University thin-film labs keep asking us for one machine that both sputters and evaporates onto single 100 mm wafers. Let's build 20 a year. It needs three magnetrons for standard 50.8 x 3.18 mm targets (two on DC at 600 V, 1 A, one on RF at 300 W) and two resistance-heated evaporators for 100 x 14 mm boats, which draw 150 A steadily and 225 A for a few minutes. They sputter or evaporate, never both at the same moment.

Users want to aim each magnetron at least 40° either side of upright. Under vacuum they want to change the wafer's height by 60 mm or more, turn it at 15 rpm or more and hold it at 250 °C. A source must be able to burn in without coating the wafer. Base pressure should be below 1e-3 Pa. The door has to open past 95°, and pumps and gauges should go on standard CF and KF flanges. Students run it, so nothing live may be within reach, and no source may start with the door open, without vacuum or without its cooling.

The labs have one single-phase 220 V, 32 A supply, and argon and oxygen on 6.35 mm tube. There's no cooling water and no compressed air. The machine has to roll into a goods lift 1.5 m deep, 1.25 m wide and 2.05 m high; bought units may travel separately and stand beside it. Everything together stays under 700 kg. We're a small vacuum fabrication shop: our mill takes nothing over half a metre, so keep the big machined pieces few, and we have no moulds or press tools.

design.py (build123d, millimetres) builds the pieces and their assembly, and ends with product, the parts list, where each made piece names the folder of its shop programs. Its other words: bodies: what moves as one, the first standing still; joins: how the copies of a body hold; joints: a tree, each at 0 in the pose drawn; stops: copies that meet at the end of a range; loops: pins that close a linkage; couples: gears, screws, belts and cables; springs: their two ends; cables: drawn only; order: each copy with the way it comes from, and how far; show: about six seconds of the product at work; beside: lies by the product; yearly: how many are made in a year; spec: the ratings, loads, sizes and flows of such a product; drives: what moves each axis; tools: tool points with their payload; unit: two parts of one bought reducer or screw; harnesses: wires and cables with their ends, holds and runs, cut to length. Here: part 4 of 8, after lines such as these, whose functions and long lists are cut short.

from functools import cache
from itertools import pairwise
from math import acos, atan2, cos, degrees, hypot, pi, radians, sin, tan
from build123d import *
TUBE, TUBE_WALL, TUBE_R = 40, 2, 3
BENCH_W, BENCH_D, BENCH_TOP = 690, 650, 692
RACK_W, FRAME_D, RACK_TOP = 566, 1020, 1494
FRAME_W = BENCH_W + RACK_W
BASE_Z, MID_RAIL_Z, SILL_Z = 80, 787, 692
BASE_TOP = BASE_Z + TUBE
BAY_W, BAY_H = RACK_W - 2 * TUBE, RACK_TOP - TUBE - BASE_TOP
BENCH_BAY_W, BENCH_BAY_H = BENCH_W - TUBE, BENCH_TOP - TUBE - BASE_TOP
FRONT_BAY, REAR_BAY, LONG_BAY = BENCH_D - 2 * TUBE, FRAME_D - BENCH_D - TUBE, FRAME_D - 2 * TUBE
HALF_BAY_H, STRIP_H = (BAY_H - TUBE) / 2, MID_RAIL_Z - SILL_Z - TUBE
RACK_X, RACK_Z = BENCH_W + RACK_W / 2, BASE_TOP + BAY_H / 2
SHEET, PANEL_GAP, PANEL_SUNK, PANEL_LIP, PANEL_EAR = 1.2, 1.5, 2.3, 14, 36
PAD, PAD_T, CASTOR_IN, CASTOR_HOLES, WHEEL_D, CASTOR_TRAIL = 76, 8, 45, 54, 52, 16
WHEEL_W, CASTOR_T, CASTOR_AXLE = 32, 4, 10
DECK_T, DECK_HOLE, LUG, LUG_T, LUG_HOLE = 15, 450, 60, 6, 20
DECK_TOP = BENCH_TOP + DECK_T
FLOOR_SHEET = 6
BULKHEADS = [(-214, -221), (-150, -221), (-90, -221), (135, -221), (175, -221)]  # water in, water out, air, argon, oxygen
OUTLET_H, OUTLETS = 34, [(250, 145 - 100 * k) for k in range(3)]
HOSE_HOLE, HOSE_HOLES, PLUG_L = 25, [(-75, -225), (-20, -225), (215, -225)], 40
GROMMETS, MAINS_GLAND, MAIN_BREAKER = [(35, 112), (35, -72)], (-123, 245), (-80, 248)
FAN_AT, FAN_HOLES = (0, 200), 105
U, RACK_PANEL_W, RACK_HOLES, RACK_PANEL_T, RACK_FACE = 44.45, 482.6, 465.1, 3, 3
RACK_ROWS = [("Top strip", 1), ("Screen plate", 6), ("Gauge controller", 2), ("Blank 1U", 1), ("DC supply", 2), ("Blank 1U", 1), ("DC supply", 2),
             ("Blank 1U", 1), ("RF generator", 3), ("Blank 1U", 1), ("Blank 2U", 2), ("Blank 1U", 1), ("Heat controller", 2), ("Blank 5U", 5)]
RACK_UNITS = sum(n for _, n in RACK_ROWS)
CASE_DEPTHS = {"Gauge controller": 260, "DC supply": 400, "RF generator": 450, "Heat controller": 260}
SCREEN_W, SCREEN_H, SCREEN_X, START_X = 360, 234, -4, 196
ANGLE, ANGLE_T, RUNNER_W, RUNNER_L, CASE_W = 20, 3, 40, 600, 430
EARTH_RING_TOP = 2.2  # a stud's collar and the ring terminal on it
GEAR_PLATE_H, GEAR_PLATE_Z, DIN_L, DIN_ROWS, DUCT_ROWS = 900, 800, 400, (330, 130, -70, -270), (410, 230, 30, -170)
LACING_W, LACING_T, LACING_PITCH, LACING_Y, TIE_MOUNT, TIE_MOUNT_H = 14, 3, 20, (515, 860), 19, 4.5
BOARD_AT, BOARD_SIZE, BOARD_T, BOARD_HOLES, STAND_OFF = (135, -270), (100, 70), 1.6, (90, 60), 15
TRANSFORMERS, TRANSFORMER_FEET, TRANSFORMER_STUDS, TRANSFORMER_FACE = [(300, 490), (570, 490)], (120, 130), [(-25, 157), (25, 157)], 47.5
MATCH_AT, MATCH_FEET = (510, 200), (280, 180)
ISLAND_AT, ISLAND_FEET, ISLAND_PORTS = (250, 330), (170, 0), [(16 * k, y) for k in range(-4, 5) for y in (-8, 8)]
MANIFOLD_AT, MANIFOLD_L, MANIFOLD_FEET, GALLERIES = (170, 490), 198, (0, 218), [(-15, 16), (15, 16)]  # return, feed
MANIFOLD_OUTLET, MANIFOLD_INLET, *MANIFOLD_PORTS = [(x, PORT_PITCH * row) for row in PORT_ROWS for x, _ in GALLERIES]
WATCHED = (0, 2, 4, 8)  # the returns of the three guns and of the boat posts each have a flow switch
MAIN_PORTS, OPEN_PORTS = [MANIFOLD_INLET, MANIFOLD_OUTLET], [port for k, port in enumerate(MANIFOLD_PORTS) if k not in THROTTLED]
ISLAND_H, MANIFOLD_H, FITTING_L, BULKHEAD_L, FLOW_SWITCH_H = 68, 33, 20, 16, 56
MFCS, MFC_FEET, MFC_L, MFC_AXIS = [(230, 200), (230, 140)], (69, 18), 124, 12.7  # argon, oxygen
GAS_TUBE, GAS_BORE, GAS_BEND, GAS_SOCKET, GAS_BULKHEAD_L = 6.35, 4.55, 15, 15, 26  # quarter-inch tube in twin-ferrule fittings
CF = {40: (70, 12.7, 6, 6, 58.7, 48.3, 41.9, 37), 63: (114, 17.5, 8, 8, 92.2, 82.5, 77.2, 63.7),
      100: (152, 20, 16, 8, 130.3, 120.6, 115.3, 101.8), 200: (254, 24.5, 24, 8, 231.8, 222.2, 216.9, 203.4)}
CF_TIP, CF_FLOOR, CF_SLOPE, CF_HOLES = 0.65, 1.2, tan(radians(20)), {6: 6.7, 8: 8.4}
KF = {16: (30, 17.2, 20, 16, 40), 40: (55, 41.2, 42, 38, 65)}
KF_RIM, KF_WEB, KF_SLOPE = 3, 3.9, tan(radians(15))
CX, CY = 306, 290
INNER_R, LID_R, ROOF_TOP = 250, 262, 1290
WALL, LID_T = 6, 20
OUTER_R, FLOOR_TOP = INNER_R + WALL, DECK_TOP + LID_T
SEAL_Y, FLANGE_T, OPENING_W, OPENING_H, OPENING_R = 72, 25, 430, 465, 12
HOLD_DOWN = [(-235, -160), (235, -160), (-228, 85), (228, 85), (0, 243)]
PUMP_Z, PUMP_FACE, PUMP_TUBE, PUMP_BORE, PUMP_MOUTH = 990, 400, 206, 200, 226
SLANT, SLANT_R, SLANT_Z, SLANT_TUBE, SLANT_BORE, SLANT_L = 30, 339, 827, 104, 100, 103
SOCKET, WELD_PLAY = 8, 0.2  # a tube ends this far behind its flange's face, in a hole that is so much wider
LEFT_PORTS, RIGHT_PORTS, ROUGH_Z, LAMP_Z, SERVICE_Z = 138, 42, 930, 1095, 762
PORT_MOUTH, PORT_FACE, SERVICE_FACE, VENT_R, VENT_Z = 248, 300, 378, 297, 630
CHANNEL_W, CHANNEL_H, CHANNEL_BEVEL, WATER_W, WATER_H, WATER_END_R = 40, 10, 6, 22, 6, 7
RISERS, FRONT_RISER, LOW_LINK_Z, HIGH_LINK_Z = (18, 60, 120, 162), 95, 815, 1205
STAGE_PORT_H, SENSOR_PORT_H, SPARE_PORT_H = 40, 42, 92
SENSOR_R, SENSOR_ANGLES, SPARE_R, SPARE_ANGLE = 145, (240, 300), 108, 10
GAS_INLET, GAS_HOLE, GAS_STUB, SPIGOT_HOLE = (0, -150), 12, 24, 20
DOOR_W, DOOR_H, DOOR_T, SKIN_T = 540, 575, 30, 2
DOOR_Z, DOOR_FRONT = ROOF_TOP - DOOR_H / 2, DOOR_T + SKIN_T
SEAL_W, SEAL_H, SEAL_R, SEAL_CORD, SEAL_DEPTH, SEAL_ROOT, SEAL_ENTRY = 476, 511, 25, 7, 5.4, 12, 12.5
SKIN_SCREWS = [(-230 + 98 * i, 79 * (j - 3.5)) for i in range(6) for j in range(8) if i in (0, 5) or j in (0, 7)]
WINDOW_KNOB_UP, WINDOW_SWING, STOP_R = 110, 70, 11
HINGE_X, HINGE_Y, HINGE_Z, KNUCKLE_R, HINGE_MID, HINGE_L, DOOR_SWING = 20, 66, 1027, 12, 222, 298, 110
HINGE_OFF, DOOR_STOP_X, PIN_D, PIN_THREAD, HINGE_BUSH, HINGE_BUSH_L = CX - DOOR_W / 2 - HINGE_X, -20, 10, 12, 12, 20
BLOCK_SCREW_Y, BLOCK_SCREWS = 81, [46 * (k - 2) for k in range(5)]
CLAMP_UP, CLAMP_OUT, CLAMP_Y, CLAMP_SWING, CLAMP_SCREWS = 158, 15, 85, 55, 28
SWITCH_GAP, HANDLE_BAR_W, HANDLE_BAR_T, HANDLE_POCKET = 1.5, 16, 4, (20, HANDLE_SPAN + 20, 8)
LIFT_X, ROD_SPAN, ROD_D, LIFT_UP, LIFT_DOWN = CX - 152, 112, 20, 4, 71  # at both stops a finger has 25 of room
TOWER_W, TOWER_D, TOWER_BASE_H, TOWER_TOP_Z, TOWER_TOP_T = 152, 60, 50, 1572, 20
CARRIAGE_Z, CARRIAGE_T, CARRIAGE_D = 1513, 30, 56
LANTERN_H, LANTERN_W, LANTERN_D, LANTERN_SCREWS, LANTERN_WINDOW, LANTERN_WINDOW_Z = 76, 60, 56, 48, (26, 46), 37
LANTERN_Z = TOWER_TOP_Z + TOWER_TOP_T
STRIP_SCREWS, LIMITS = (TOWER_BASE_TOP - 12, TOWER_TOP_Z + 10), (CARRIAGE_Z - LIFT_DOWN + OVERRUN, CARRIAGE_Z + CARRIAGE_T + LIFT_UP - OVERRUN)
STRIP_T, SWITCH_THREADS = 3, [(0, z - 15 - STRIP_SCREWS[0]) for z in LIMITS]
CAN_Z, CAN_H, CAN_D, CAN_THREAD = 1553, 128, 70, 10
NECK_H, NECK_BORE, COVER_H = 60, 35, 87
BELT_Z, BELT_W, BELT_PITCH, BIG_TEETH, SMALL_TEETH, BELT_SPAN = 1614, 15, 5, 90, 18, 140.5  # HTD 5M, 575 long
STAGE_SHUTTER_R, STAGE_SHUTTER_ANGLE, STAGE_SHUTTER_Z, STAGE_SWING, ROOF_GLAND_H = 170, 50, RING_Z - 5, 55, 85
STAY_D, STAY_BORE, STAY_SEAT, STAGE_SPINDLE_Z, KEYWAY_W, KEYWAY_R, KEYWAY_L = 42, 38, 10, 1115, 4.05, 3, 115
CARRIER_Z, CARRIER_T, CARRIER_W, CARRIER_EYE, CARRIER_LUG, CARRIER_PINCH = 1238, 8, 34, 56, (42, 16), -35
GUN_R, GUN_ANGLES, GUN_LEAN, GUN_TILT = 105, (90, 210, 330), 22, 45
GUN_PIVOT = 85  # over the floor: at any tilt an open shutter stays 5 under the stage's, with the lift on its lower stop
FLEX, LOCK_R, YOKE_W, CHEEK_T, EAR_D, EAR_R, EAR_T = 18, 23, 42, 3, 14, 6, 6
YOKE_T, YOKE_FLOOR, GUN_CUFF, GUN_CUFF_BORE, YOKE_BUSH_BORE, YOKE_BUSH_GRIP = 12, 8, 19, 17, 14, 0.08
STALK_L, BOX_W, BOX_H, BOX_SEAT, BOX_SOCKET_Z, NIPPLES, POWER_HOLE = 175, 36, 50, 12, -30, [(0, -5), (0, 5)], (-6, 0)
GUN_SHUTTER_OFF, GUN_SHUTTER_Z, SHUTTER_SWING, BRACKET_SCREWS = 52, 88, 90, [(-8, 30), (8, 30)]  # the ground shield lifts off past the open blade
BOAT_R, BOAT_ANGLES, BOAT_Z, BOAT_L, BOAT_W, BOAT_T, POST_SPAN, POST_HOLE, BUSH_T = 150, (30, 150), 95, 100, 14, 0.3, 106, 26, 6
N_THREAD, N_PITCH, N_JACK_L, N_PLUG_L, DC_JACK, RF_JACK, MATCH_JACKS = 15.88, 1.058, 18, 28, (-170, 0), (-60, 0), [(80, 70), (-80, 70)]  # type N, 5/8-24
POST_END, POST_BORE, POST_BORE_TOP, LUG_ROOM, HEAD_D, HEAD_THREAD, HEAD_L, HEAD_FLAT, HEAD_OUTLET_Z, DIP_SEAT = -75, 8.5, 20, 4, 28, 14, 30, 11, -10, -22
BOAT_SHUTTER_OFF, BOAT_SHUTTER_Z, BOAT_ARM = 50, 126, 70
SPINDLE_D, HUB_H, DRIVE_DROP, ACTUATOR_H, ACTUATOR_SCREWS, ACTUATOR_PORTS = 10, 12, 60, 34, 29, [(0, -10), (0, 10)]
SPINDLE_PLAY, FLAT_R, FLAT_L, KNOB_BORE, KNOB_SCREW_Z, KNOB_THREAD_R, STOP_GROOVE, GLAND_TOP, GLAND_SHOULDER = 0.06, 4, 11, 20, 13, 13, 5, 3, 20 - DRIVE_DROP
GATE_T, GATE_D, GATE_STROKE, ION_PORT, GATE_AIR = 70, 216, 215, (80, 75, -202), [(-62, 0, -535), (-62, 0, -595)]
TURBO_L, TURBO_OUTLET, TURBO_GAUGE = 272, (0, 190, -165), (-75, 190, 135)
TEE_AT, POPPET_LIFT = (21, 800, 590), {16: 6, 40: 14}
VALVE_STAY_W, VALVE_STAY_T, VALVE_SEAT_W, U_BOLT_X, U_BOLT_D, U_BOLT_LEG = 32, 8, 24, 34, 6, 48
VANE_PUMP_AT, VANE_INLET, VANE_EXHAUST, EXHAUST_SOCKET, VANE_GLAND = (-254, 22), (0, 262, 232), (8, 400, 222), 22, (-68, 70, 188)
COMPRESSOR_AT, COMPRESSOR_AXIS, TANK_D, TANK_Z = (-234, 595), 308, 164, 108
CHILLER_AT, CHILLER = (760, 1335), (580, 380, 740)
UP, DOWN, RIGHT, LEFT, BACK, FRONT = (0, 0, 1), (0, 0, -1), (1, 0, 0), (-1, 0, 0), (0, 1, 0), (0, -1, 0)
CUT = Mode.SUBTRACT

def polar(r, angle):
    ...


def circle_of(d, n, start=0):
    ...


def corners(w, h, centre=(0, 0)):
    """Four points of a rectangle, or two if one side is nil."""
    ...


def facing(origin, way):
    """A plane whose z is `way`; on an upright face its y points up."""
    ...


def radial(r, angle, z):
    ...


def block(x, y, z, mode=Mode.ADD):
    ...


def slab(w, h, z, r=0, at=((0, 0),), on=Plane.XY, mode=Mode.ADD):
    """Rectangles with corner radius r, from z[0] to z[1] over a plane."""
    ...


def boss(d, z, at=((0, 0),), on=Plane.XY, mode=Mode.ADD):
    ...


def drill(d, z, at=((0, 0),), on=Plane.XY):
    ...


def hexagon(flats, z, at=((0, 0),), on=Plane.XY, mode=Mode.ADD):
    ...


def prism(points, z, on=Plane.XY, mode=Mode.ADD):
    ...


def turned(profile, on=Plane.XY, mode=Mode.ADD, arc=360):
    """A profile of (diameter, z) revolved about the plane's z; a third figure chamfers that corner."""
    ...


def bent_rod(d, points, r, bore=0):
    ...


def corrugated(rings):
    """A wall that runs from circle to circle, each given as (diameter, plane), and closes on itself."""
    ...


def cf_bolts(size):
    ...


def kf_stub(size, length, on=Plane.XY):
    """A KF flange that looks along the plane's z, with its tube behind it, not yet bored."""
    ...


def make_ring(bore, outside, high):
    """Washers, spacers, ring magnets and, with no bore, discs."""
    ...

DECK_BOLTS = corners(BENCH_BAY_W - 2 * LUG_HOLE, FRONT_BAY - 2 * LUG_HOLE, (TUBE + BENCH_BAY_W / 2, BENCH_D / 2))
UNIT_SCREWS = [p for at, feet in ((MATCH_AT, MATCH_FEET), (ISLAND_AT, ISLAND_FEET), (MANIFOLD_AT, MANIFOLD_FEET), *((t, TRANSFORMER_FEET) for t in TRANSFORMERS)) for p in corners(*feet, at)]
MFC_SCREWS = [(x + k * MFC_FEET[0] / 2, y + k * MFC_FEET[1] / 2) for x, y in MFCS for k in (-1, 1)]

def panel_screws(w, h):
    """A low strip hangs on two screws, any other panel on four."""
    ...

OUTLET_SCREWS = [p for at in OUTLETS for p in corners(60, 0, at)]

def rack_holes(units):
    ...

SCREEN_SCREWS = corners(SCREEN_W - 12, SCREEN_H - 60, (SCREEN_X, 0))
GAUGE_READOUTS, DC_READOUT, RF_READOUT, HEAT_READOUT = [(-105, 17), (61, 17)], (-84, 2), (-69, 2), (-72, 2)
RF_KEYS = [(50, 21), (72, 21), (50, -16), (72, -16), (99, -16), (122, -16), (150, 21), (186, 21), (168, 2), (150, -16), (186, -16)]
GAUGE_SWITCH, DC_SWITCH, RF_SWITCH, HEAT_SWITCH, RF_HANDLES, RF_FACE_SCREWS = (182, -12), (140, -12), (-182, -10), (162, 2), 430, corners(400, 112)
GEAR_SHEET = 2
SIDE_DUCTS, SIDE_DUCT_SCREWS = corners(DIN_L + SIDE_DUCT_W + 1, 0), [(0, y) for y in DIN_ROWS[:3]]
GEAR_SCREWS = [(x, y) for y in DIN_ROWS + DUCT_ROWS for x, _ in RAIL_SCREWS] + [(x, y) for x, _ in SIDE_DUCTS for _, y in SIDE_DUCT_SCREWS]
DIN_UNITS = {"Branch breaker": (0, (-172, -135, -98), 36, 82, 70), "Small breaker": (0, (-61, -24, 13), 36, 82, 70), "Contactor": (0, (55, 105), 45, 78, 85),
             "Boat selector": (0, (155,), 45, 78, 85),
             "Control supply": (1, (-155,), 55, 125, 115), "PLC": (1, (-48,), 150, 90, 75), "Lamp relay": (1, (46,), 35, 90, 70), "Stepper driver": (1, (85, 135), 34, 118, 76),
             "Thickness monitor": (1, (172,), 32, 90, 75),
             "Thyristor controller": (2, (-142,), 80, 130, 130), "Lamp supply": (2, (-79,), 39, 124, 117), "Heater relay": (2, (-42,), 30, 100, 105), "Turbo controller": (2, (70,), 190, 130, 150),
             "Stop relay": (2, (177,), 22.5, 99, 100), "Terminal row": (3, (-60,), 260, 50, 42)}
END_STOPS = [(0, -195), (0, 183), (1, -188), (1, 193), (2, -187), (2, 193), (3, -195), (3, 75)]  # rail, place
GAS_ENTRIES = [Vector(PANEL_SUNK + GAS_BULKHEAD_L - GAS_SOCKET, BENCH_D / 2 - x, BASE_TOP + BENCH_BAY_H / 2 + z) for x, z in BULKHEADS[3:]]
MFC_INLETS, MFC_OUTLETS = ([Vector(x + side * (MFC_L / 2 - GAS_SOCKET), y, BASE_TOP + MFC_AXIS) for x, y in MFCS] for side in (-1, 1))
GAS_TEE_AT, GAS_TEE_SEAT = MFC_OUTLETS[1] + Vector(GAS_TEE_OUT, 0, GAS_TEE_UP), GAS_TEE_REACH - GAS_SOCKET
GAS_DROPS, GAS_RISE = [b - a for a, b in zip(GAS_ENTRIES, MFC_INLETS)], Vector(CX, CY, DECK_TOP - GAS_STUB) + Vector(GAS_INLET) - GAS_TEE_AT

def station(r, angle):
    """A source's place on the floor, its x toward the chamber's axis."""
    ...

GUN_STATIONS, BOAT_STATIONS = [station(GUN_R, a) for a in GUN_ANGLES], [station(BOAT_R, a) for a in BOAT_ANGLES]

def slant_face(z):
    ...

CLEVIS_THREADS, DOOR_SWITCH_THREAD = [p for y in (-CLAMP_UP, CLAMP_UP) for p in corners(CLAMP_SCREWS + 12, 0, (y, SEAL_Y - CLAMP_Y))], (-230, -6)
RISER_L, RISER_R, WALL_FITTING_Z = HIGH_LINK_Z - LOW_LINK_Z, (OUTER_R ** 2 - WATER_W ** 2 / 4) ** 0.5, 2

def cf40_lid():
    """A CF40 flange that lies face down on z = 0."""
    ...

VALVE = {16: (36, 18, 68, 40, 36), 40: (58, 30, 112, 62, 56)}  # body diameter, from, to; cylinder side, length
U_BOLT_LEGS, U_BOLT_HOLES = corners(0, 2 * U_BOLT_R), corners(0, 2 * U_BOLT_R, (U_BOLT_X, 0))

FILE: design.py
def make_u_bolt():
    with BuildPart() as bolt:
        with BuildSketch(), Locations(U_BOLT_LEGS[1]):
            Circle(U_BOLT_D / 2)
        revolve(axis=Axis.X, revolution_arc=180)
        boss(U_BOLT_D, (-U_BOLT_LEG, 0), U_BOLT_LEGS)
    return bolt.part


def make_kf_blank():
    with BuildPart() as blank:
        kf_stub(40, 6)
    return blank.part


def make_vent_filter():
    with BuildPart() as cartridge:
        kf_stub(16, 20)
        turned([(0, -20), (30, -20, 1), (30, -55, 2), (0, -55)])
        drill(KF[16][3], (-52, 0))
        drill(3, (-55, -52), circle_of(10, 6) + [(0, 0)])
    return cartridge.part


def make_lamp_holder():
    with BuildPart() as holder:
        kf_stub(40, 6)
        boss(18, (-22, -6))
        boss(14, (-2.5, 62))
    return holder.part


def make_lamp_bulb():
    with BuildPart() as bulb:
        boss(14, (62, 94))
        fillet(bulb.edges().sort_by(Axis.Z)[-1], 6)
    return bulb.part


def make_pirani_gauge():
    with BuildPart() as gauge:
        kf_stub(16, 20)
        boss(32, (-58, -20))
        drill(12, (-50, 0))
    return gauge.part


def make_gauge_cap(d, length):
    with BuildPart() as cap:
        boss(d, (0, length))
        fillet(cap.edges().sort_by(Axis.Z)[-1], d / 4)
    return cap.part


def make_ion_gauge():
    with BuildPart() as gauge:
        cf40_lid()
        boss(36, (CF[40][1], 28))
        boss(22, (-45, CF_FLOOR))
    return gauge.part


def make_hose(start, leave, through, end, arrive, nominal):
    """Corrugated steel hose with a KF40 flange at each end, in its fitted curve."""
    outside, recess, tube, bore, _ = KF[40]
    cuff, pitch = 24, 10
    leave, arrive = Vector(leave), Vector(arrive)
    path = Edge.make_spline([Vector(start) + leave * cuff, *map(Vector, through), Vector(end) - arrive * cuff], [leave, arrive])
    flange = [(nominal - 4, cuff), (bore - 2, 2.5), (recess, 2.5), (recess, 0), (outside, 0), (outside, KF_RIM), (tube, KF_RIM + (outside - tube) / 2 * KF_SLOPE), (nominal + 2, cuff - 2)]
    count = 4 * round(path.length / pitch / 2)
    frames, across = [], Plane(start, z_dir=leave).x_dir
    for k in range(count + 1):
        way = path % (k / count)
        across = (across - way * across.dot(way)).normalized()
        frames.append(Plane(path @ (k / count), x_dir=across, z_dir=way))
    rings = [*((d, frames[0].offset(z - cuff)) for d, z in flange),
             *((nominal + (6 if k % 2 else -1), frame) for k, frame in enumerate(frames)),
             *((d, frames[-1].offset(cuff - z)) for d, z in reversed(flange)),
             *((nominal - 4, frame) for frame in frames[-5:0:-4])]
    with BuildPart() as hose:
        corrugated(rings)
    return hose.part


# ---------------------------------------------------------------- units on the floor; y runs from the front end backward
def make_vane_pump():
    axis, inlet = facing((0, 0, 104), BACK), facing(VANE_INLET, UP)
    with BuildPart() as pump:
        boss(118, (72, 226), on=axis)
        with BuildSketch(axis.offset(76)), PolarLocations(61, 28):
            Rectangle(12, 3)
        extrude(amount=135)
        slab(100, 140, (173, 212), 6, [(0, 98)])  # terminal box
        block((-50, 50), (73, 162), (140, 173))
        slab(104, 144, (212, 221), 7, [(0, 98)])
        boss(7, (221, 223), corners(88, 128, (0, 98)))
        slab(7, 112, (221, 222), 3, [(15 * k, 98) for k in range(-2, 3)])
        block((-10, 10), (24, 28), (178, 206))
        boss(22, (-18, 0), on=facing(VANE_GLAND, LEFT))
        slab(124, 86, (30, 196), 5, [(0, 267)])  # pump block
        slab(124, 1, (195, 196), at=[(0, 250)], mode=CUT)
        slab(2, 1, (30, 196), at=corners(124, 0, (0, 250)), mode=CUT)
        drill(10, (224, 229), corners(104, 124, (0, 9)), axis)
        slab(52, 52, (196, 202), 4, [VANE_INLET[:2]])
        boss(6, (202, 205), corners(41, 41, VANE_INLET[:2]))
        slab(108, 136, (36, 192), 10, [(0, 376)])  # oil case
        boss(22, (192, 195), [(-34, 422)])  # filler plug
        hexagon(8, (191, 195), [(-34, 422)], mode=CUT)
        for k in range(10):
            slab(120, 126, (44 + 12 * k, 48 + 12 * k), 4, [(0, 377)])
        slab(136, 230, (18, 30), 8, [(0, 220)])
        block((-40, 40), (110, 200), (30, 52))
        boss(20, (0, 18), corners(110, 204, (0, 218)))
        kf_stub(40, 40, inlet)
        drill(KF[40][3], (-60, 0), on=inlet)
        turned([(0, -30), (30, -30), (30, -6), (40, -4), (40, 0), (26, 0), (26, -EXHAUST_SOCKET), (0, -EXHAUST_SOCKET)], Plane(VANE_EXHAUST))
        ballast = Plane((-28, 340, 192))
        turned([(0, 0), (44, 0), (44, 4), (26, 4), (26, 16, 1.5), (0, 16)], ballast)
        drill(5, (2, 4), circle_of(35, 4, 45), ballast)
        boss(34, (444, 448), on=axis)  # sight glass
    return pump.part


def make_pump_cowl():
    axis = facing((0, 0, 104), BACK)
    with BuildPart() as cowl:
        turned([(0, 0), (108, 0), (136, 22), (136, 72), (114, 72), (114, 22), (100, 2), (0, 2)], axis)
        slab(7, 7, (0, 2), at=[(10 * i, 10 * j) for i in range(-4, 5) for j in range(-4, 5) if i * i + j * j < 19], on=axis, mode=CUT)
        for way in (LEFT, RIGHT):
            boss(8, (66, 70), on=facing((0, 58, 104), way))
    return cowl.part


COMPRESSOR_FEET, COMPRESSOR_MOUNTS = corners(130, 270, (0, 125)), corners(90, 170, (0, 110))


def make_air_tank():
    with BuildPart() as tank:
        boss(TANK_D, (-75, 330), on=facing((0, 0, TANK_Z), BACK))
        fillet(tank.edges().filter_by(GeomType.CIRCLE), 60)
        slab(124, 220, (160, 202), 4, [(0, 110)])  # saddle
        for x, y in COMPRESSOR_FEET:
            side = x / abs(x)
            prism([(side * 25, 50), (side * 68, 75), (side * 78, 16), (side * 50, 16)], (-y - 14, 14 - y), Plane.XZ)
    return tank.part


def make_compressor_foot():
    with BuildPart() as foot:
        turned([(0, 0), (48, 0), (46, 4), (28, 10), (28, 16), (0, 16)])
    return foot.part


def make_compressor():
    axis, heads = facing((0, 0, COMPRESSOR_AXIS), BACK), corners(0, 140, (0, 115))
    with BuildPart() as compressor:
        turned([(0, 0), (140, 0), (146, 6), (146, 70), (136, 74), (136, 156), (146, 160), (146, 224), (140, 230), (0, 230)], axis)
        slab(30, 30, (240, 262), 5, COMPRESSOR_MOUNTS)
        slab(80, 76, (360, 384), 10, heads)
        for z in (384, 398):  # valve plate and head, with a gasket between
            slab(98, 88, (z, z + 12), 8, heads)
        slab(95, 85, (396, 398), 8, heads)
        boss(7, (410, 414), [screw for head in heads for screw in corners(86, 72, head)])
        slab(4, 80, (410, 434), at=[(12 * k, y) for _, y in heads for k in range(-3, 4)])
        boss(14, (85, 145), corners(44, 0, (0, 90)), axis)
        drill(132, (0, 8), on=axis)
        for d in (32, 72, 110):  # rear grille
            turned([(d, 226), (d + 14, 226), (d + 14, 230), (d, 230)], axis, CUT)
        slab(8, 4, (COMPRESSOR_AXIS - 25, COMPRESSOR_AXIS + 25), at=[slot for span in (106, 126, 146) for slot in corners(146, span, (0, 115))], mode=CUT)  # crankcase vents
    return compressor.part


def make_compressor_fan():
    return make_ring(0, 128, 4)


def make_compressor_grille():
    with BuildPart() as grille:
        boss(32, (0, 4))
        for d in (48, 86, 122):
            turned([(d, 0), (min(d + 24, 132), 0), (min(d + 24, 132), 4), (d, 4)])
        slab(130, 5, (0, 4))
        slab(5, 130, (0, 4))
    return grille.part


def make_pressure_switch():
    """With its riser, gauge and outlet cock."""
    with BuildPart() as switch:
        boss(20, (0, 30))
        slab(56, 44, (30, 95), 6)
        boss(14, (95, 108))
        boss(12, (-72, 45), [(0, 22)], Plane.YZ)
        boss(42, (20, 44), [(0, 30)], facing((0, 0, 0), BACK))
    return switch.part


def make_air_regulator():
    """Filter regulator with its gauge; the outlet looks along +y."""
    with BuildPart() as regulator:
        slab(34, 40, (0, 44), 4)
        boss(28, (44, 78))
        boss(26, (-42, 0))
        boss(36, (20, 38), [(0, 22)], Plane.XZ)
        boss(12, (-38, -20), [(0, 22)], Plane.XZ)
        block((17, 35), (-10, 10), (18, 34))
    return regulator.part


def make_delivery_pipe():
    with BuildPart() as pipe:
        bent_rod(9, [(73, 30, COMPRESSOR_AXIS), (88, 30, COMPRESSOR_AXIS), (74, 30, 232), (98, 30, 190), (98, 30, TANK_Z), (TANK_D / 2, 30, TANK_Z)], 8)
    return pipe.part


CHILLER_SPIGOT, CHILLER_PORTS = 22, [(-15, 360), (105, 360)]


def make_chiller():
    """Its front looks along +x."""
    length, wide, high = CHILLER
    with BuildPart() as chiller:
        slab(length, wide, (14, high), 6)
        boss(36, (0, 14), corners(length - 80, wide - 60))
        front, rear = facing((length / 2, 0, 0), RIGHT), facing((-length / 2, 0, 0), LEFT)
        slab(76, 34, (-2, 0), at=[(-55, 365)], on=front, mode=CUT)
        slab(22, 30, (-2, 0), at=[(92, 365)], on=front, mode=CUT)
        slab(2, high, (-1, 0), at=[(45, high / 2)], on=front, mode=CUT)
        for way in (FRONT, BACK):
            side = facing(Vector(way) * wide / 2, way)
            slab(140, 10, (-3, 0), at=[(155 * i, 90 + 24 * j) for i in (-1, 0, 1) for j in range(12)], on=side, mode=CUT)
            boss(8, (0, 2), [screw for z in (50, high / 2, high - 36) for screw in corners(length - 40, 0, (0, z))], side)
        for d in (60, 100, 140, 180):
            turned([(d, 0), (d + 24, 0), (d + 24, -3), (d, -3)], facing((-length / 2, 0, 190), LEFT), CUT)
        boss(16, (0, CHILLER_SPIGOT), CHILLER_PORTS, rear)
        boss(56, (high, high + 14), [(110, 0)])
    return chiller.part


def make_chiller_handle():
    with BuildPart() as handle:
        prism([(-105, 0), (-82, 0), (-72, 26), (72, 26), (82, 0), (105, 0), (88, 42), (-88, 42)], (-13, 13), Plane.YZ)
    return handle.part


# ---------------------------------------------------------------- where the copies stand
FLIP, ORIGIN = Rot(X=180), Location()


def at(origin, way):
    return facing(origin, way).location

def on(frames, points=((0, 0),), z=0, turn=ORIGIN):
    """A place at each point, at height z, in each of the frames."""
    return [frame * Pos(x, y, z) * turn for frame in (frames if isinstance(frames, list) else [frames]) for x, y in points]


def under(frames, points=((0, 0),), z=0):
    return on(frames, points, z, FLIP)


def within(frames, *places):
    return [frame * place for frame in (frames if isinstance(frames, list) else [frames]) for place in places]


def stacked(frames, *heights):
    return within(frames, *(Pos(Z=z) for z in heights))


def grub(r, z, length=5):
    """A set screw on the -x side, its tip at radius r."""
    return at((-r - length, 0, z), LEFT)


def point(frame, x=0, y=0, z=0):
    return [round(v, 3) for v in (frame * Pos(x, y, z)).position]


def heading(frame, way=UP):
    return [round(v, 6) for v in (frame * Pos(*way)).position - frame.position]


# Frame: centre lines of the tubes
HALF = TUBE / 2
LEFT_X, MID_X, RIGHT_X, BENCH_X = HALF, BENCH_W + HALF, FRAME_W - HALF, TUBE + BENCH_BAY_W / 2
FRONT_Y, MID_Y, REAR_Y, REAR_BAY_Y = HALF, BENCH_D - HALF, FRAME_D - HALF, BENCH_D + REAR_BAY / 2
LOW, HIGH, BENCH_Z = BASE_Z + HALF, RACK_TOP - HALF, BASE_TOP + BENCH_BAY_H / 2
LOWER_Z, UPPER_Z = BASE_TOP + HALF_BAY_H / 2, RACK_TOP - TUBE - HALF_BAY_H / 2
ACROSS = Rot(Z=90)
STANDING = {y: Pos(Y=y) * Rot(Z=turn) * Rot(Y=90) for y, turn in ((FRONT_Y, -90), (MID_Y, 90), (REAR_Y, 90))}  # the vent looks into a side bay
TUBES = {
    "Base rail": (FRAME_W, [Pos(FRAME_W / 2, FRONT_Y, LOW), Pos(FRAME_W / 2, REAR_Y, LOW) * Rot(Z=180)]),
    "Side rail": (FRAME_D, [Pos(x, FRAME_D / 2, z) * Rot(Z=turn) for x, z, turn in ((LEFT_X, LOW, -90), (RIGHT_X, LOW, 90), (MID_X, HIGH, -90), (RIGHT_X, HIGH, 90))]),
    "Top rail": (RACK_W, [Pos(RACK_X, FRONT_Y, HIGH), Pos(RACK_X, REAR_Y, HIGH) * Rot(Z=180)]),
    "Base tie": (LONG_BAY, [Pos(MID_X, FRAME_D / 2, LOW) * ACROSS]),
    "Rack post": (BAY_H, [Pos(x, 0, RACK_Z) * STANDING[y] for x in (MID_X, RIGHT_X) for y in STANDING]),
    "Bench post": (BENCH_TOP - BASE_TOP, [Pos(LEFT_X, 0, BENCH_Z + HALF) * STANDING[y] for y in (FRONT_Y, MID_Y)]),
    "Bench rail": (BENCH_BAY_W, [Pos(BENCH_X, y, z) for y, z in ((MID_Y, LOW), (FRONT_Y, BENCH_TOP - HALF), (MID_Y, BENCH_TOP - HALF))]),
    "Front tie": (FRONT_BAY, [Pos(x, BENCH_D / 2, z) * ACROSS for x, z in ((LEFT_X, BENCH_TOP - HALF), (MID_X, SILL_Z), (MID_X, MID_RAIL_Z), (RIGHT_X, MID_RAIL_Z))]),
    "Rear tie": (REAR_BAY, [Pos(x, REAR_BAY_Y, MID_RAIL_Z) * ACROSS for x in (MID_X, RIGHT_X)]),
    "Back rail": (BAY_W, [Pos(RACK_X, REAR_Y, MID_RAIL_Z)]),
}
MITRED = ("Base rail", "Side rail", "Top rail")


def bay(centre, way):
    return at(centre, way) * Pos(Z=-PANEL_SUNK)


BAYS = {
    "Bench front panel": (BENCH_BAY_W, BENCH_BAY_H, [bay((BENCH_X, 0, BENCH_Z), FRONT)]),
    "Bench side panel": (FRONT_BAY, BENCH_BAY_H, [bay((0, BENCH_D / 2, BENCH_Z), LEFT)]),
    "Bench rear panel": (BENCH_BAY_W, BENCH_BAY_H, [bay((BENCH_X, BENCH_D, BENCH_Z), BACK)]),
    "Platform": (BENCH_BAY_W, REAR_BAY, [bay((BENCH_X, REAR_BAY_Y, BASE_TOP), UP)]),
    "Rack lid": (BAY_W, LONG_BAY, [bay((RACK_X, FRAME_D / 2, z), UP) for z in (BASE_TOP, RACK_TOP)]),
    "Rack side panel": (FRONT_BAY, HALF_BAY_H, [bay((BENCH_W, BENCH_D / 2, UPPER_Z), LEFT), *(bay((FRAME_W, BENCH_D / 2, z), RIGHT) for z in (LOWER_Z, UPPER_Z))]),
    "Vent panel": (REAR_BAY, HALF_BAY_H, [bay((BENCH_W, REAR_BAY_Y, UPPER_Z), LEFT), *(bay((FRAME_W, REAR_BAY_Y, z), RIGHT) for z in (LOWER_Z, UPPER_Z))]),
    "Mains panel": (REAR_BAY, HALF_BAY_H, [bay((BENCH_W, REAR_BAY_Y, LOWER_Z), LEFT)]),
    "Rack back panel": (BAY_W, HALF_BAY_H, [bay((RACK_X, FRAME_D, LOWER_Z), BACK)]),
    "Fan panel": (BAY_W, HALF_BAY_H, [bay((RACK_X, FRAME_D, UPPER_Z), BACK)]),
    "Strip panel": (FRONT_BAY, STRIP_H, [bay((BENCH_W, BENCH_D / 2, (SILL_Z + MID_RAIL_Z) / 2), LEFT)]),
}
SIDE_PANEL, REAR_PANEL, MAINS_PANEL, FAN_PANEL = (BAYS[name][2][0] for name in ("Bench side panel", "Bench rear panel", "Mains panel", "Fan panel"))
GEAR = bay((RACK_X, BENCH_D, GEAR_PLATE_Z), BACK)


def in_corners(frames, w, h, z):
    signs = ((-1, -1), (1, -1), (1, 1), (-1, 1))[:len(panel_screws(w, h))]
    return within(frames, *(Pos(i * w / 2, j * h / 2, z) * Rot(Z=90 * k) for k, (i, j) in enumerate(signs)))


CASTORS = [Pos(*p) * Rot(Z=turn) for p, turn in zip(corners(FRAME_W - 2 * CASTOR_IN, FRAME_D - 2 * CASTOR_IN, (FRAME_W / 2, FRAME_D / 2)), (90, -90, 0, -90))]
BENCH_FLOOR, MANIFOLD = Pos(Z=BASE_TOP), Pos(*MANIFOLD_AT, BASE_TOP)
RACK = [(name, units, at((RACK_X, RACK_FACE, RACK_Z + U * (RACK_UNITS / 2 - sum(n for _, n in RACK_ROWS[:k]) - units / 2)), FRONT)) for k, (name, units) in enumerate(RACK_ROWS)]
RUNNERS = [Pos(RACK_X + side * BAY_W / 2, 27 + RUNNER_L / 2, row.position.Z + 2 - units * U / 2) * Rot(Z=90 + 90 * side) * FLIP
           for name, units, row in RACK if name in ("DC supply", "RF generator") for side in (-1, 1)]


def rows(wanted):
    return [row for name, _, row in RACK if name == wanted]


def on_rail(name):
    rail, along = DIN_UNITS[name][:2]
    return on(GEAR, [(x, DIN_ROWS[rail]) for x in along], 7.5)


def branches(*numbers):
    """Where the fittings of the manifold's branches stand."""
    return [MANIFOLD * Pos(*MANIFOLD_PORTS[k], MANIFOLD_H + FLOW_SWITCH_H * (k in WATCHED)) for k in numbers]


# Chamber and door
AXIS = Pos(CX, CY)
FLOOR, ROOF = AXIS * Pos(Z=FLOOR_TOP), AXIS * Pos(Z=ROOF_TOP)
BOARD = GEAR * Pos(*BOARD_AT, STAND_OFF)
EARTH_STUDS = [GEAR * Pos(75, -420), BENCH_FLOOR * Pos(670, 560), FLOOR * Pos(130, -160, -LID_T) * FLIP,
               GEAR * Pos(195, -420), MAINS_PANEL * Pos(100, 20, -SHEET) * FLIP, BENCH_FLOOR * Pos(655, 585), REAR_PANEL * Pos(-235, -180, -SHEET) * FLIP]


def wall(r, angle, z):
    return AXIS * radial(r, angle, z).location


PUMP_PORT, SLANT_PORT = wall(PUMP_FACE, 90, PUMP_Z), AXIS * slant_face(SLANT_Z).location
ROUGH_PORT, GAUGE_PORT = wall(PORT_FACE, LEFT_PORTS, ROUGH_Z), wall(PORT_FACE, RIGHT_PORTS, ROUGH_Z)
LAMP_PORTS = [wall(PORT_FACE, angle, LAMP_Z) for angle in (LEFT_PORTS, RIGHT_PORTS)]
SERVICE_PORT, VENT_PORT = wall(SERVICE_FACE, LEFT_PORTS, SERVICE_Z), AXIS * at((*polar(VENT_R, LEFT_PORTS), VENT_Z), DOWN)
STAGE_PORT, SPARE_PORT = ROOF * Pos(Z=STAGE_PORT_H), ROOF * Pos(*polar(SPARE_R, SPARE_ANGLE), SPARE_PORT_H)
SENSOR_PORTS = on(ROOF, [polar(SENSOR_R, a) for a in SENSOR_ANGLES], SENSOR_PORT_H)
FRONT_RISERS = [AXIS * Pos(side * OUTER_R, -FRONT_RISER, LOW_LINK_Z) * Rot(Z=90 - 90 * side) for side in (1, -1)]
ROUND_RISERS = [AXIS * Rot(Z=angle) * Pos(RISER_R, 0, LOW_LINK_Z) for angle in RISERS]
LOW_LINKS = [AXIS * Pos(Z=LOW_LINK_Z) * Rot(Z=sum(pair) / 2) * FLIP for pair in (RISERS[:2], RISERS[2:])]
DOOR, HINGE = at((CX, SEAL_Y, DOOR_Z), FRONT), Pos(HINGE_X, HINGE_Y, HINGE_Z)
HINGE_PAD = HINGE * at((HINGE_OFF, BLOCK_SCREW_Y, 0), LEFT)
WINDOW_SHUTTER = DOOR * Pos(0, WINDOW_KNOB_UP, -13.2) * Rot(Z=-90)
WINDOW_KNOB = WINDOW_SHUTTER * Pos(Z=DOOR_FRONT + 13.4)
CLAMPS = [Pos(CX + DOOR_W / 2 + CLAMP_OUT, CLAMP_Y, DOOR_Z + z) for z in (-CLAMP_UP, CLAMP_UP)]
FORKS = within(CLAMPS, at((-CLAMP_OUT, SEAL_Y - 20 - CLAMP_Y, 0), RIGHT))
DOOR_SWITCH = at((CX + DOOR_W / 2 + SWITCH_GAP, SEAL_Y - DOOR_SWITCH_THREAD[1], DOOR_Z + DOOR_SWITCH_THREAD[0]), RIGHT) * Rot(Z=90)

# Stage
TOWER = Pos(LIFT_X, CY)
SCREW = TOWER * Rot(Z=90)
STRIP = at((LIFT_X, CY - TOWER_D / 2, STRIP_SCREWS[0]), FRONT)
LIMIT_SWITCHES = on(STRIP, SWITCH_THREADS, STRIP_T)
CARRIAGE_TOP, GEARBOX_Z, NECK_Z = CARRIAGE_Z + CARRIAGE_T, LANTERN_Z + LANTERN_H, CAN_Z + CAN_H
COVER_Z = NECK_Z + NECK_H + CF[40][1]
MOTOR = AXIS * Pos(BELT_SPAN, 0, 0)
STAGE_SHUTTER = AXIS * station(STAGE_SHUTTER_R, STAGE_SHUTTER_ANGLE)
ROOF_KNOB_Z, ROOF_COLLAR_Z = ROOF_TOP + ROOF_GLAND_H, ROOF_TOP - LID_T - HUB_H - 0.2
STAGE_SPINDLE_L, CARRIER = ROOF_KNOB_Z + KNOB_BORE - 1 - STAGE_SPINDLE_Z, AXIS * Pos(Z=CARRIER_Z) * Rot(Z=STAGE_SHUTTER_ANGLE)

# Sources
GUNS, BOATS = within(FLOOR, *GUN_STATIONS), within(FLOOR, *BOAT_STATIONS)
PIVOTS = stacked(GUNS, GUN_PIVOT)
HEADS = within(PIVOTS, Rot(Y=GUN_LEAN))
GUN_SHUTTERS = on(HEADS, [(0, GUN_SHUTTER_OFF)], turn=Rot(Z=-90))
GUN_DRIVES, BOAT_DRIVES = on(GUNS, [(0, GUN_SHUTTER_OFF)]), on(BOATS, [(-BOAT_SHUTTER_OFF, 0)])
DRIVES = GUN_DRIVES + BOAT_DRIVES
BOAT_POSTS = within(BOATS, *(Rot(Z=turn) * Pos(0, POST_SPAN / 2) for turn in (0, 180)))
WATER_HEADS, LUG_Z = stacked(BOAT_POSTS, POST_END), -LID_T - BUSH_T - 11
SECONDARIES = within(on(BENCH_FLOOR, TRANSFORMERS), *(at((x, -TRANSFORMER_FACE, z), FRONT) for x, z in TRANSFORMER_STUDS))
GUN_BOXES = stacked(PIVOTS, BOX_SEAT - FLEX - YOKE_FLOOR - STALK_L)
GUN_SOCKETS = within(GUN_BOXES, at((-BOX_W / 2, 0, BOX_SOCKET_Z), LEFT))
N_JACKS = stacked([*GUN_SOCKETS, *under(rows("DC supply"), [DC_JACK], -CASE_DEPTHS["DC supply"]), *under(rows("RF generator"), [RF_JACK], -CASE_DEPTHS["RF generator"]),
                   *on(on(BENCH_FLOOR, [MATCH_AT]), MATCH_JACKS, 130)], N_JACK_L)


def both_sides(y, z=0):
    return at((0, -y, z), FRONT), at((0, y, z), BACK)


# Pumping line
def past(face):
    """Where the next KF face lies, beyond the centring ring."""
    return face * Pos(Z=KF_WEB)


REACH = KF[40][4]
GATE = Pos(CX, CY + PUMP_FACE + GATE_T / 2, PUMP_Z)
TURBO = GATE * Pos(Y=GATE_T / 2)
ION_GAUGE, FORE_GAUGE, FORE_PORT = GATE * at(ION_PORT, BACK), TURBO * at(TURBO_GAUGE, UP), TURBO * at(TURBO_OUTLET, DOWN)
TEE = Pos(*TEE_AT)
TEE_TOP, TEE_FOOT, TEE_SIDE = (TEE * at(Vector(way) * REACH, way) for way in (UP, DOWN, LEFT))
LINE_VALVES = [past(ROUGH_PORT) * Rot(Z=90), TEE * Plane((REACH, 0, -2 * REACH - KF_WEB), x_dir=UP, z_dir=LEFT).location]
ROUGH_OUTLET, BACKING_INLET, VENT_VALVE = LINE_VALVES[0] * at((REACH, 0, REACH), RIGHT), LINE_VALVES[1] * FLIP, past(VENT_PORT)
VALVE_STAY = TEE * Pos(Z=-2 * REACH - KF_WEB - VALVE[40][0] / 2)
VANE_PUMP, COMPRESSOR, COOLER = Pos(*VANE_PUMP_AT), Pos(*COMPRESSOR_AT), Pos(*CHILLER_AT)
VANE_PORT = VANE_PUMP * at(VANE_INLET, UP)
KF40_FACES = [*LAMP_PORTS, SERVICE_PORT * Rot(Z=90), SPARE_PORT, ROUGH_PORT, ROUGH_OUTLET, TEE_TOP, TEE_FOOT, BACKING_INLET, FORE_PORT, TEE_SIDE * Rot(Z=90), VANE_PORT]
VENT_INLET = VENT_VALVE * at((KF[16][4], 0, KF[16][4]), RIGHT)
KF16_FACES = [GAUGE_PORT, FORE_GAUGE, VENT_PORT, VENT_INLET]


def hose_between(first, through, last, nominal=40):
    return make_hose(point(past(first)), heading(first), through, point(past(last)), heading(last, DOWN), nominal)


def make_roughing_hose():
    return hose_between(ROUGH_OUTLET, [(42, 558, 1120), (86, 658, 1190), (128, 756, 1125), (138, 782, 1000), (100, 793, 860)], TEE_TOP)


def make_foreline_hose():
    return hose_between(FORE_PORT, [(296, 940, 650), (228, 858, 492)], BACKING_INLET)


def make_pump_hose():
    return hose_between(TEE_SIDE, [(-142, 735, 580), (-178, 560, 525), (-230, 365, 425)], VANE_PORT, 25)


# Rack units from the bottom up: copy, terminal group, net, amps
RACK_USERS = [("Heat controller-1", 0, 5, 0.2), ("RF generator-1", 4, 7, 3.5), ("DC supply-2", 3, 7, 3.5), ("DC supply-1", 2, 7, 3.5), ("Gauge controller-1", 1, 5, 0.2)]
RACK_LEVELS = sorted(round(row.position.Z) for name, _, row in RACK if name in CASE_DEPTHS)


def ties(host, way, height, mounts):
    """Tie mounts on the face that looks along `way`; each has its two other coordinates, the way of its bundle, and the bundle's diameter."""
    k = [abs(v) for v in way].index(1)
    return {name: (host, Plane((*place[:k], height, *place[k:]), x_dir=along, z_dir=way).location, d) for name, (*place, along, d) in mounts.items()}


GEAR_FACE = GEAR.position.Y
TIES = {
    **ties("Rack lid-1", UP, BASE_TOP - PANEL_SUNK, {"earth floor": (800, 572, LEFT, 10), "signal rear": (1040, 740, FRONT, 13), "signal floor": (830, 370, LEFT, 14),
                                                     "flow rear": (895, 520, FRONT, 5), "flow front": (895, 430, FRONT, 5)}),
    **ties("Bench floor-1", UP, BASE_TOP, {"signal bench": (520, 352, LEFT, 14), "flow": (300, 392, LEFT, 5)}),
    **ties("Rack post-2", FRONT, MID_Y - HALF, {"earth post": (715, 400, UP, 5), "bench post": (710, 300, LEFT, 19.5)}),
    **ties("Rack post-2", LEFT, BENCH_W, {"low": (635, 810, UP, 18), "high": (635, 1170, UP, 17)}),
    **ties("Front tie-2", DOWN, SILL_Z - HALF, {"earth sill": (705, 250, FRONT, 5)}),
    **ties("Bench rail-2", DOWN, BENCH_TOP - TUBE, {"DC right": (560, 27, LEFT, 5), "DC left": (200, 27, LEFT, 5)}),
    **ties("Bench rail-3", DOWN, BENCH_TOP - TUBE, {"DC rear": (520, 623, LEFT, 5)}),
    **ties("Deck-1", DOWN, BENCH_TOP, {"post rear": (330, 580, RIGHT, 8), "post right": (610, 370, FRONT, 8)}),
    **ties("Deck-1", UP, DECK_TOP, {"deck 1": (668, 440, FRONT, 5), "deck 2": (668, 260, FRONT, 5), "wall rear": (635, 600, FRONT, 8), "wall front": (635, 370, FRONT, 8),
                                    "return front": (20, 400, BACK, 8), "return rear": (45, 600, BACK, 8)}),
    **ties("Gear plate-1", BACK, GEAR_FACE, {"rack row": (1112, 390, DOWN, 19.5), "bench row": (1002, 390, DOWN, 19.5)}),
    **ties("Gear plate-1", FRONT, GEAR_FACE - GEAR_SHEET, {"DC plate": (800, 720, DOWN, 5),
                                                          **{f"power {k}": (1142, max(z - 80, 400), UP, d) for k, (z, d) in enumerate(zip(RACK_LEVELS, (19.5, 17, 15, 14.5, 7.5)))},
                                                          **{f"signal {k}": (1032, z + 70, DOWN, 12 + k) for k, z in enumerate(RACK_LEVELS)}}),
    **ties("Chamber roof-1", UP, ROOF_TOP, {"motor roof": (336, 495, FRONT, 13), "lift roof": (205, 378, (-2, -1, 0), 5.5), "heater roof": (370, 500, BACK, 6),
                                            "roof": (490, 440, (-1, -1, 0), 15.5), "right": (490, 300, FRONT, 13.5), "middle": (440, 228, LEFT, 12), "left": (280, 222, LEFT, 12),
                                            "lamp roof": (265, 510, LEFT, 6), "rim": (150, 470, LEFT, 6), "crystal rear": (238, 425, FRONT, 4), "crystal front": (241, 275, FRONT, 4)}),
    **ties("Lift base-1", BACK, CY + TOWER_D / 2, {"lift base": (LIFT_X, STRIP_SCREWS[0], UP, 5.5)}),
    **ties("Lift top-1", BACK, CY + TOWER_D / 2, {"lift top": (LIFT_X, STRIP_SCREWS[1], UP, 5.5)}),
    **ties("Switch strip-1", FRONT, CY - TOWER_D / 2 - STRIP_T, {"limits": (LIFT_X, 1375, UP, 8)}),
    **ties("Bench post-2", BACK, BENCH_D, {"return high": (HALF, 560, DOWN, 8), "return low": (HALF, 330, DOWN, 8)}),
    **ties("Bench rail-3", BACK, BENCH_D, {"crystal rail": (75, BENCH_TOP - HALF, UP, 4)}),
}

AT = {
    # Frame and panels
    "Base rail": TUBES["Base rail"][1],
    "Side rail": TUBES["Side rail"][1],
    "Top rail": TUBES["Top rail"][1],
    "Base tie": TUBES["Base tie"][1],
    "Rack post": TUBES["Rack post"][1],
    "Bench post": TUBES["Bench post"][1],
    "Bench rail": TUBES["Bench rail"][1],
    "Front tie": TUBES["Front tie"][1],
    "Rear tie": TUBES["Rear tie"][1],
    "Back rail": TUBES["Back rail"][1],
    "Panel tab": [p for w, h, frames in BAYS.values() for p in in_corners(frames, w, h, -SHEET)] + in_corners(GEAR, BAY_W, GEAR_PLATE_H, -GEAR_SHEET),
    "Deck lug": in_corners(Pos(BENCH_X, BENCH_D / 2), BENCH_BAY_W, FRONT_BAY, BENCH_TOP),
    "Castor pad": stacked(CASTORS, BASE_Z - PAD_T),
    "Bench floor": [BENCH_FLOOR],
    "Rack rail": within(at((RACK_X, RACK_FACE + RACK_PANEL_T, RACK_Z), FRONT), Pos(X=-BAY_W / 2) * FLIP, Pos(X=BAY_W / 2) * Rot(Y=180)),
    "Runner": RUNNERS,
    "Lacing bar": [Pos(RACK_X, y, MID_RAIL_Z + HALF - TUBE_R - LACING_W / 2) * Rot(X=-90) for y in LACING_Y],
    "Castor fork": CASTORS,
    "Castor wheel": within(CASTORS, at((CASTOR_TRAIL, 0, WHEEL_D / 2), FRONT)),
    "Castor screw": under(CASTORS, corners(CASTOR_HOLES, CASTOR_HOLES), BASE_Z - PAD_T - CASTOR_T),
    "Deck": [Pos(Z=BENCH_TOP)],
    "Deck screw": under(ORIGIN, DECK_BOLTS, BENCH_TOP - LUG_T),
    "Bench front panel": BAYS["Bench front panel"][2],
    "Bench side panel": [SIDE_PANEL],
    "Bench rear panel": [REAR_PANEL],
    "Platform": BAYS["Platform"][2],
    "Rack lid": BAYS["Rack lid"][2],
    "Rack side panel": BAYS["Rack side panel"][2],
    "Vent panel": BAYS["Vent panel"][2],
    "Mains panel": [MAINS_PANEL],
    "Rack back panel": BAYS["Rack back panel"][2],
    "Fan panel": [FAN_PANEL],
    "Strip panel": BAYS["Strip panel"][2],
    "Panel screw": [p for w, h, frames in BAYS.values() for p in on(frames, panel_screws(w, h))],
    "Bulkhead union": on(SIDE_PANEL, BULKHEADS[:2]),
    "Air bulkhead": on(SIDE_PANEL, BULKHEADS[2:3]),
    "Gas bulkhead": on(SIDE_PANEL, BULKHEADS[3:]),
    "Bulkhead nut": under(SIDE_PANEL, BULKHEADS, -SHEET),
    "Ferrule nut": under(SIDE_PANEL, BULKHEADS[3:], -GAS_BULKHEAD_L),
    "Outlet": on(REAR_PANEL, OUTLETS),
    "Outlet screw": under(REAR_PANEL, OUTLET_SCREWS, -SHEET),
    "Mains plug": on(REAR_PANEL, OUTLETS, OUTLET_H),
    "Hose grommet": on(REAR_PANEL, HOSE_HOLES[:2]),
    "Pierced grommet": on(REAR_PANEL, HOSE_HOLES[2:]),
    "Cable grommet": on(MAINS_PANEL, GROMMETS),
    "Mains gland": on(MAINS_PANEL, [MAINS_GLAND]),
    "Mains gland nut": under(MAINS_PANEL, [MAINS_GLAND], -SHEET),
    "Main breaker": on(MAINS_PANEL, [MAIN_BREAKER]),
    "Breaker screw": on(MAINS_PANEL, corners(0, 64, MAIN_BREAKER)),
    "Rack fan": on(FAN_PANEL, [FAN_AT], -SHEET),
    "Fan screw": on(FAN_PANEL, corners(FAN_HOLES, FAN_HOLES, FAN_AT)),
    # Rack
    "Top strip": rows("Top strip"),
    "Screen plate": rows("Screen plate"),
    "Blank 1U": rows("Blank 1U"),
    "Blank 2U": rows("Blank 2U"),
    "Blank 5U": rows("Blank 5U"),
    "Touch computer": on(rows("Screen plate"), [(SCREEN_X, 0)]),
    "Touch screen": on(rows("Screen plate"), [(SCREEN_X, -6)], 9),
    "Screen screw": under(rows("Screen plate"), SCREEN_SCREWS, -RACK_PANEL_T),
    "Power button": on(rows("Screen plate"), [(START_X, 0)]),
    "Button nut": under(rows("Screen plate"), [(START_X, 0)], -RACK_PANEL_T),
    "Gauge controller": rows("Gauge controller"),
    "Gauge readout": on(rows("Gauge controller"), GAUGE_READOUTS),
    "Gauge switch": on(rows("Gauge controller"), [GAUGE_SWITCH]),
    "DC supply": rows("DC supply"),
    "DC readout": on(rows("DC supply"), [DC_READOUT]),
    "RF generator": rows("RF generator"),
    "RF readout": on(rows("RF generator"), [RF_READOUT]),
    "RF switch": on(rows("RF generator"), [RF_SWITCH]),
    "RF key": on(rows("RF generator"), RF_KEYS),
    "RF handle": on(rows("RF generator"), corners(RF_HANDLES, 0)),
    "Heat controller": rows("Heat controller"),
    "Heat readout": on(rows("Heat controller"), [HEAT_READOUT]),
    "Heat switch": on(rows("Heat controller"), [HEAT_SWITCH]),
    "Rack screw": [p for _, units, row in RACK for p in on(row, rack_holes(units))],
    # Electrical plate and bench units
    "Gear plate": [GEAR],
    "Gear plate screw": on(GEAR, panel_screws(BAY_W, GEAR_PLATE_H)),
    "DIN rail": on(GEAR, [(0, y) for y in DIN_ROWS]),
    "Wire duct": on(GEAR, [(0, y) for y in DUCT_ROWS]),
    "Side duct": on(GEAR, SIDE_DUCTS),
    "Rail screw": on(GEAR, GEAR_SCREWS, 1),
    "Branch breaker": on_rail("Branch breaker"),
    "Small breaker": on_rail("Small breaker"),
    "Contactor": on_rail("Contactor"),
    "Boat selector": on_rail("Boat selector"),
    "Control supply": on_rail("Control supply"),
    "Lamp supply": on_rail("Lamp supply"),
    "PLC": on_rail("PLC"),
    "Lamp relay": on_rail("Lamp relay"),
    "Stepper driver": on_rail("Stepper driver"),
    "Thickness monitor": on_rail("Thickness monitor"),
    "Thyristor controller": on_rail("Thyristor controller"),
    "Heater relay": on_rail("Heater relay"),
    "Turbo controller": on_rail("Turbo controller"),
    "Stop relay": on_rail("Stop relay"),
    "Terminal row": on_rail("Terminal row"),
    "End stop": on(GEAR, [(x, DIN_ROWS[rail]) for rail, x in END_STOPS], 7.5),
    "Stand-off": on(GEAR, corners(*BOARD_HOLES, BOARD_AT)),
    "Interlock board": [BOARD],
    "Board screw": on(BOARD, corners(*BOARD_HOLES), BOARD_T),
    "Earth stud": EARTH_STUDS,
    "Earth nut": stacked(EARTH_STUDS, EARTH_RING_TOP),
    "Tie mount": [place for _, place, _ in TIES.values()],
    "Boat transformer": on(BENCH_FLOOR, TRANSFORMERS),
    "Matching box": on(BENCH_FLOOR, [MATCH_AT]),
    "Valve island": on(BENCH_FLOOR, [ISLAND_AT]),
    "Water manifold": [MANIFOLD],
    "Gallery plug": on(within(MANIFOLD, *both_sides(MANIFOLD_L / 2)), GALLERIES),
    "Flow switch": on(MANIFOLD, [MANIFOLD_PORTS[k] for k in WATCHED], MANIFOLD_H),
    "Manifold fitting": branches(8, 9, 10, 11),
    "Small fitting": branches(6, 7),
    "Gun fitting": branches(*range(6)),
    "Main fitting": on(MANIFOLD, MAIN_PORTS, MANIFOLD_H),
    "Unit screw": on(BENCH_FLOOR, UNIT_SCREWS, 3),
    "Flow controller": on(BENCH_FLOOR, MFCS),
    "Flow controller screw": under(BENCH_FLOOR, MFC_SCREWS, -FLOOR_SHEET),
    "Gas line": [Pos(entry) * Rot(X=degrees(atan2(drop.Z, drop.Y))) for entry, drop in zip(GAS_ENTRIES, GAS_DROPS)],
    "Argon riser": [Pos(MFC_OUTLETS[0])],
    "Oxygen riser": [Pos(MFC_OUTLETS[1])],
    "Gas tee": [Pos(GAS_TEE_AT)],
    "Gas feed": [Pos(GAS_TEE_AT)],
    # Chamber
    "Chamber floor": [FLOOR],
    "Chamber wall": [FLOOR],
    "Chamber roof": [ROOF],
    "Door flange": [DOOR],
    "Hinge pad": [HINGE_PAD],
    "Pump tube": [wall(PUMP_MOUTH, 90, PUMP_Z)],
    "Pump screen": [wall(PUMP_MOUTH + 4, 90, PUMP_Z)],
    "Pump flange": [PUMP_PORT],
    "Slant tube": stacked(SLANT_PORT, -SOCKET),
    "Slant flange": [SLANT_PORT],
    "Side port": [ROUGH_PORT, *LAMP_PORTS],
    "Gauge port": [GAUGE_PORT],
    "Service port": [SERVICE_PORT],
    "Vent pipe": [VENT_PORT],
    "Stage port": [STAGE_PORT],
    "Sensor port": SENSOR_PORTS,
    "Spare port": [SPARE_PORT],
    "Gas inlet": on(FLOOR, [GAS_INLET]),
    "Roof gland": stacked(STAGE_SHUTTER, ROOF_TOP),
    "Gun gland": GUNS,
    "Shutter gland": DRIVES,
    "Water riser": ROUND_RISERS[1::2],
    "Water downcomer": ROUND_RISERS[::2],
    "Front riser": FRONT_RISERS[:1],
    "Front downcomer": FRONT_RISERS[1:],
    "Low link": LOW_LINKS,
    "Rear link": on(AXIS, z=HIGH_LINK_Z, turn=Rot(Z=90)),
    "Right link": stacked(AXIS, HIGH_LINK_Z),
    "Left link": stacked(AXIS, HIGH_LINK_Z),
    "Wall fitting": within(FRONT_RISERS, at((CHANNEL_H, 0, WALL_FITTING_Z), RIGHT)),
    "Chamber screw": under(AXIS, HOLD_DOWN, BENCH_TOP),
    "Slant gasket": [SLANT_PORT],
    "Slant blank": under(SLANT_PORT),
    "Slant screw": on(SLANT_PORT, cf_bolts(100), CF[100][1]),
    # Door
    "Door": [DOOR],
    "Door seal": stacked(DOOR, SEAL_DEPTH - SEAL_CORD / 2),

    "Door skin": stacked(DOOR, DOOR_T),
    "Skin screw": on(DOOR, SKIN_SCREWS, DOOR_FRONT),
    "Door liner": [DOOR],
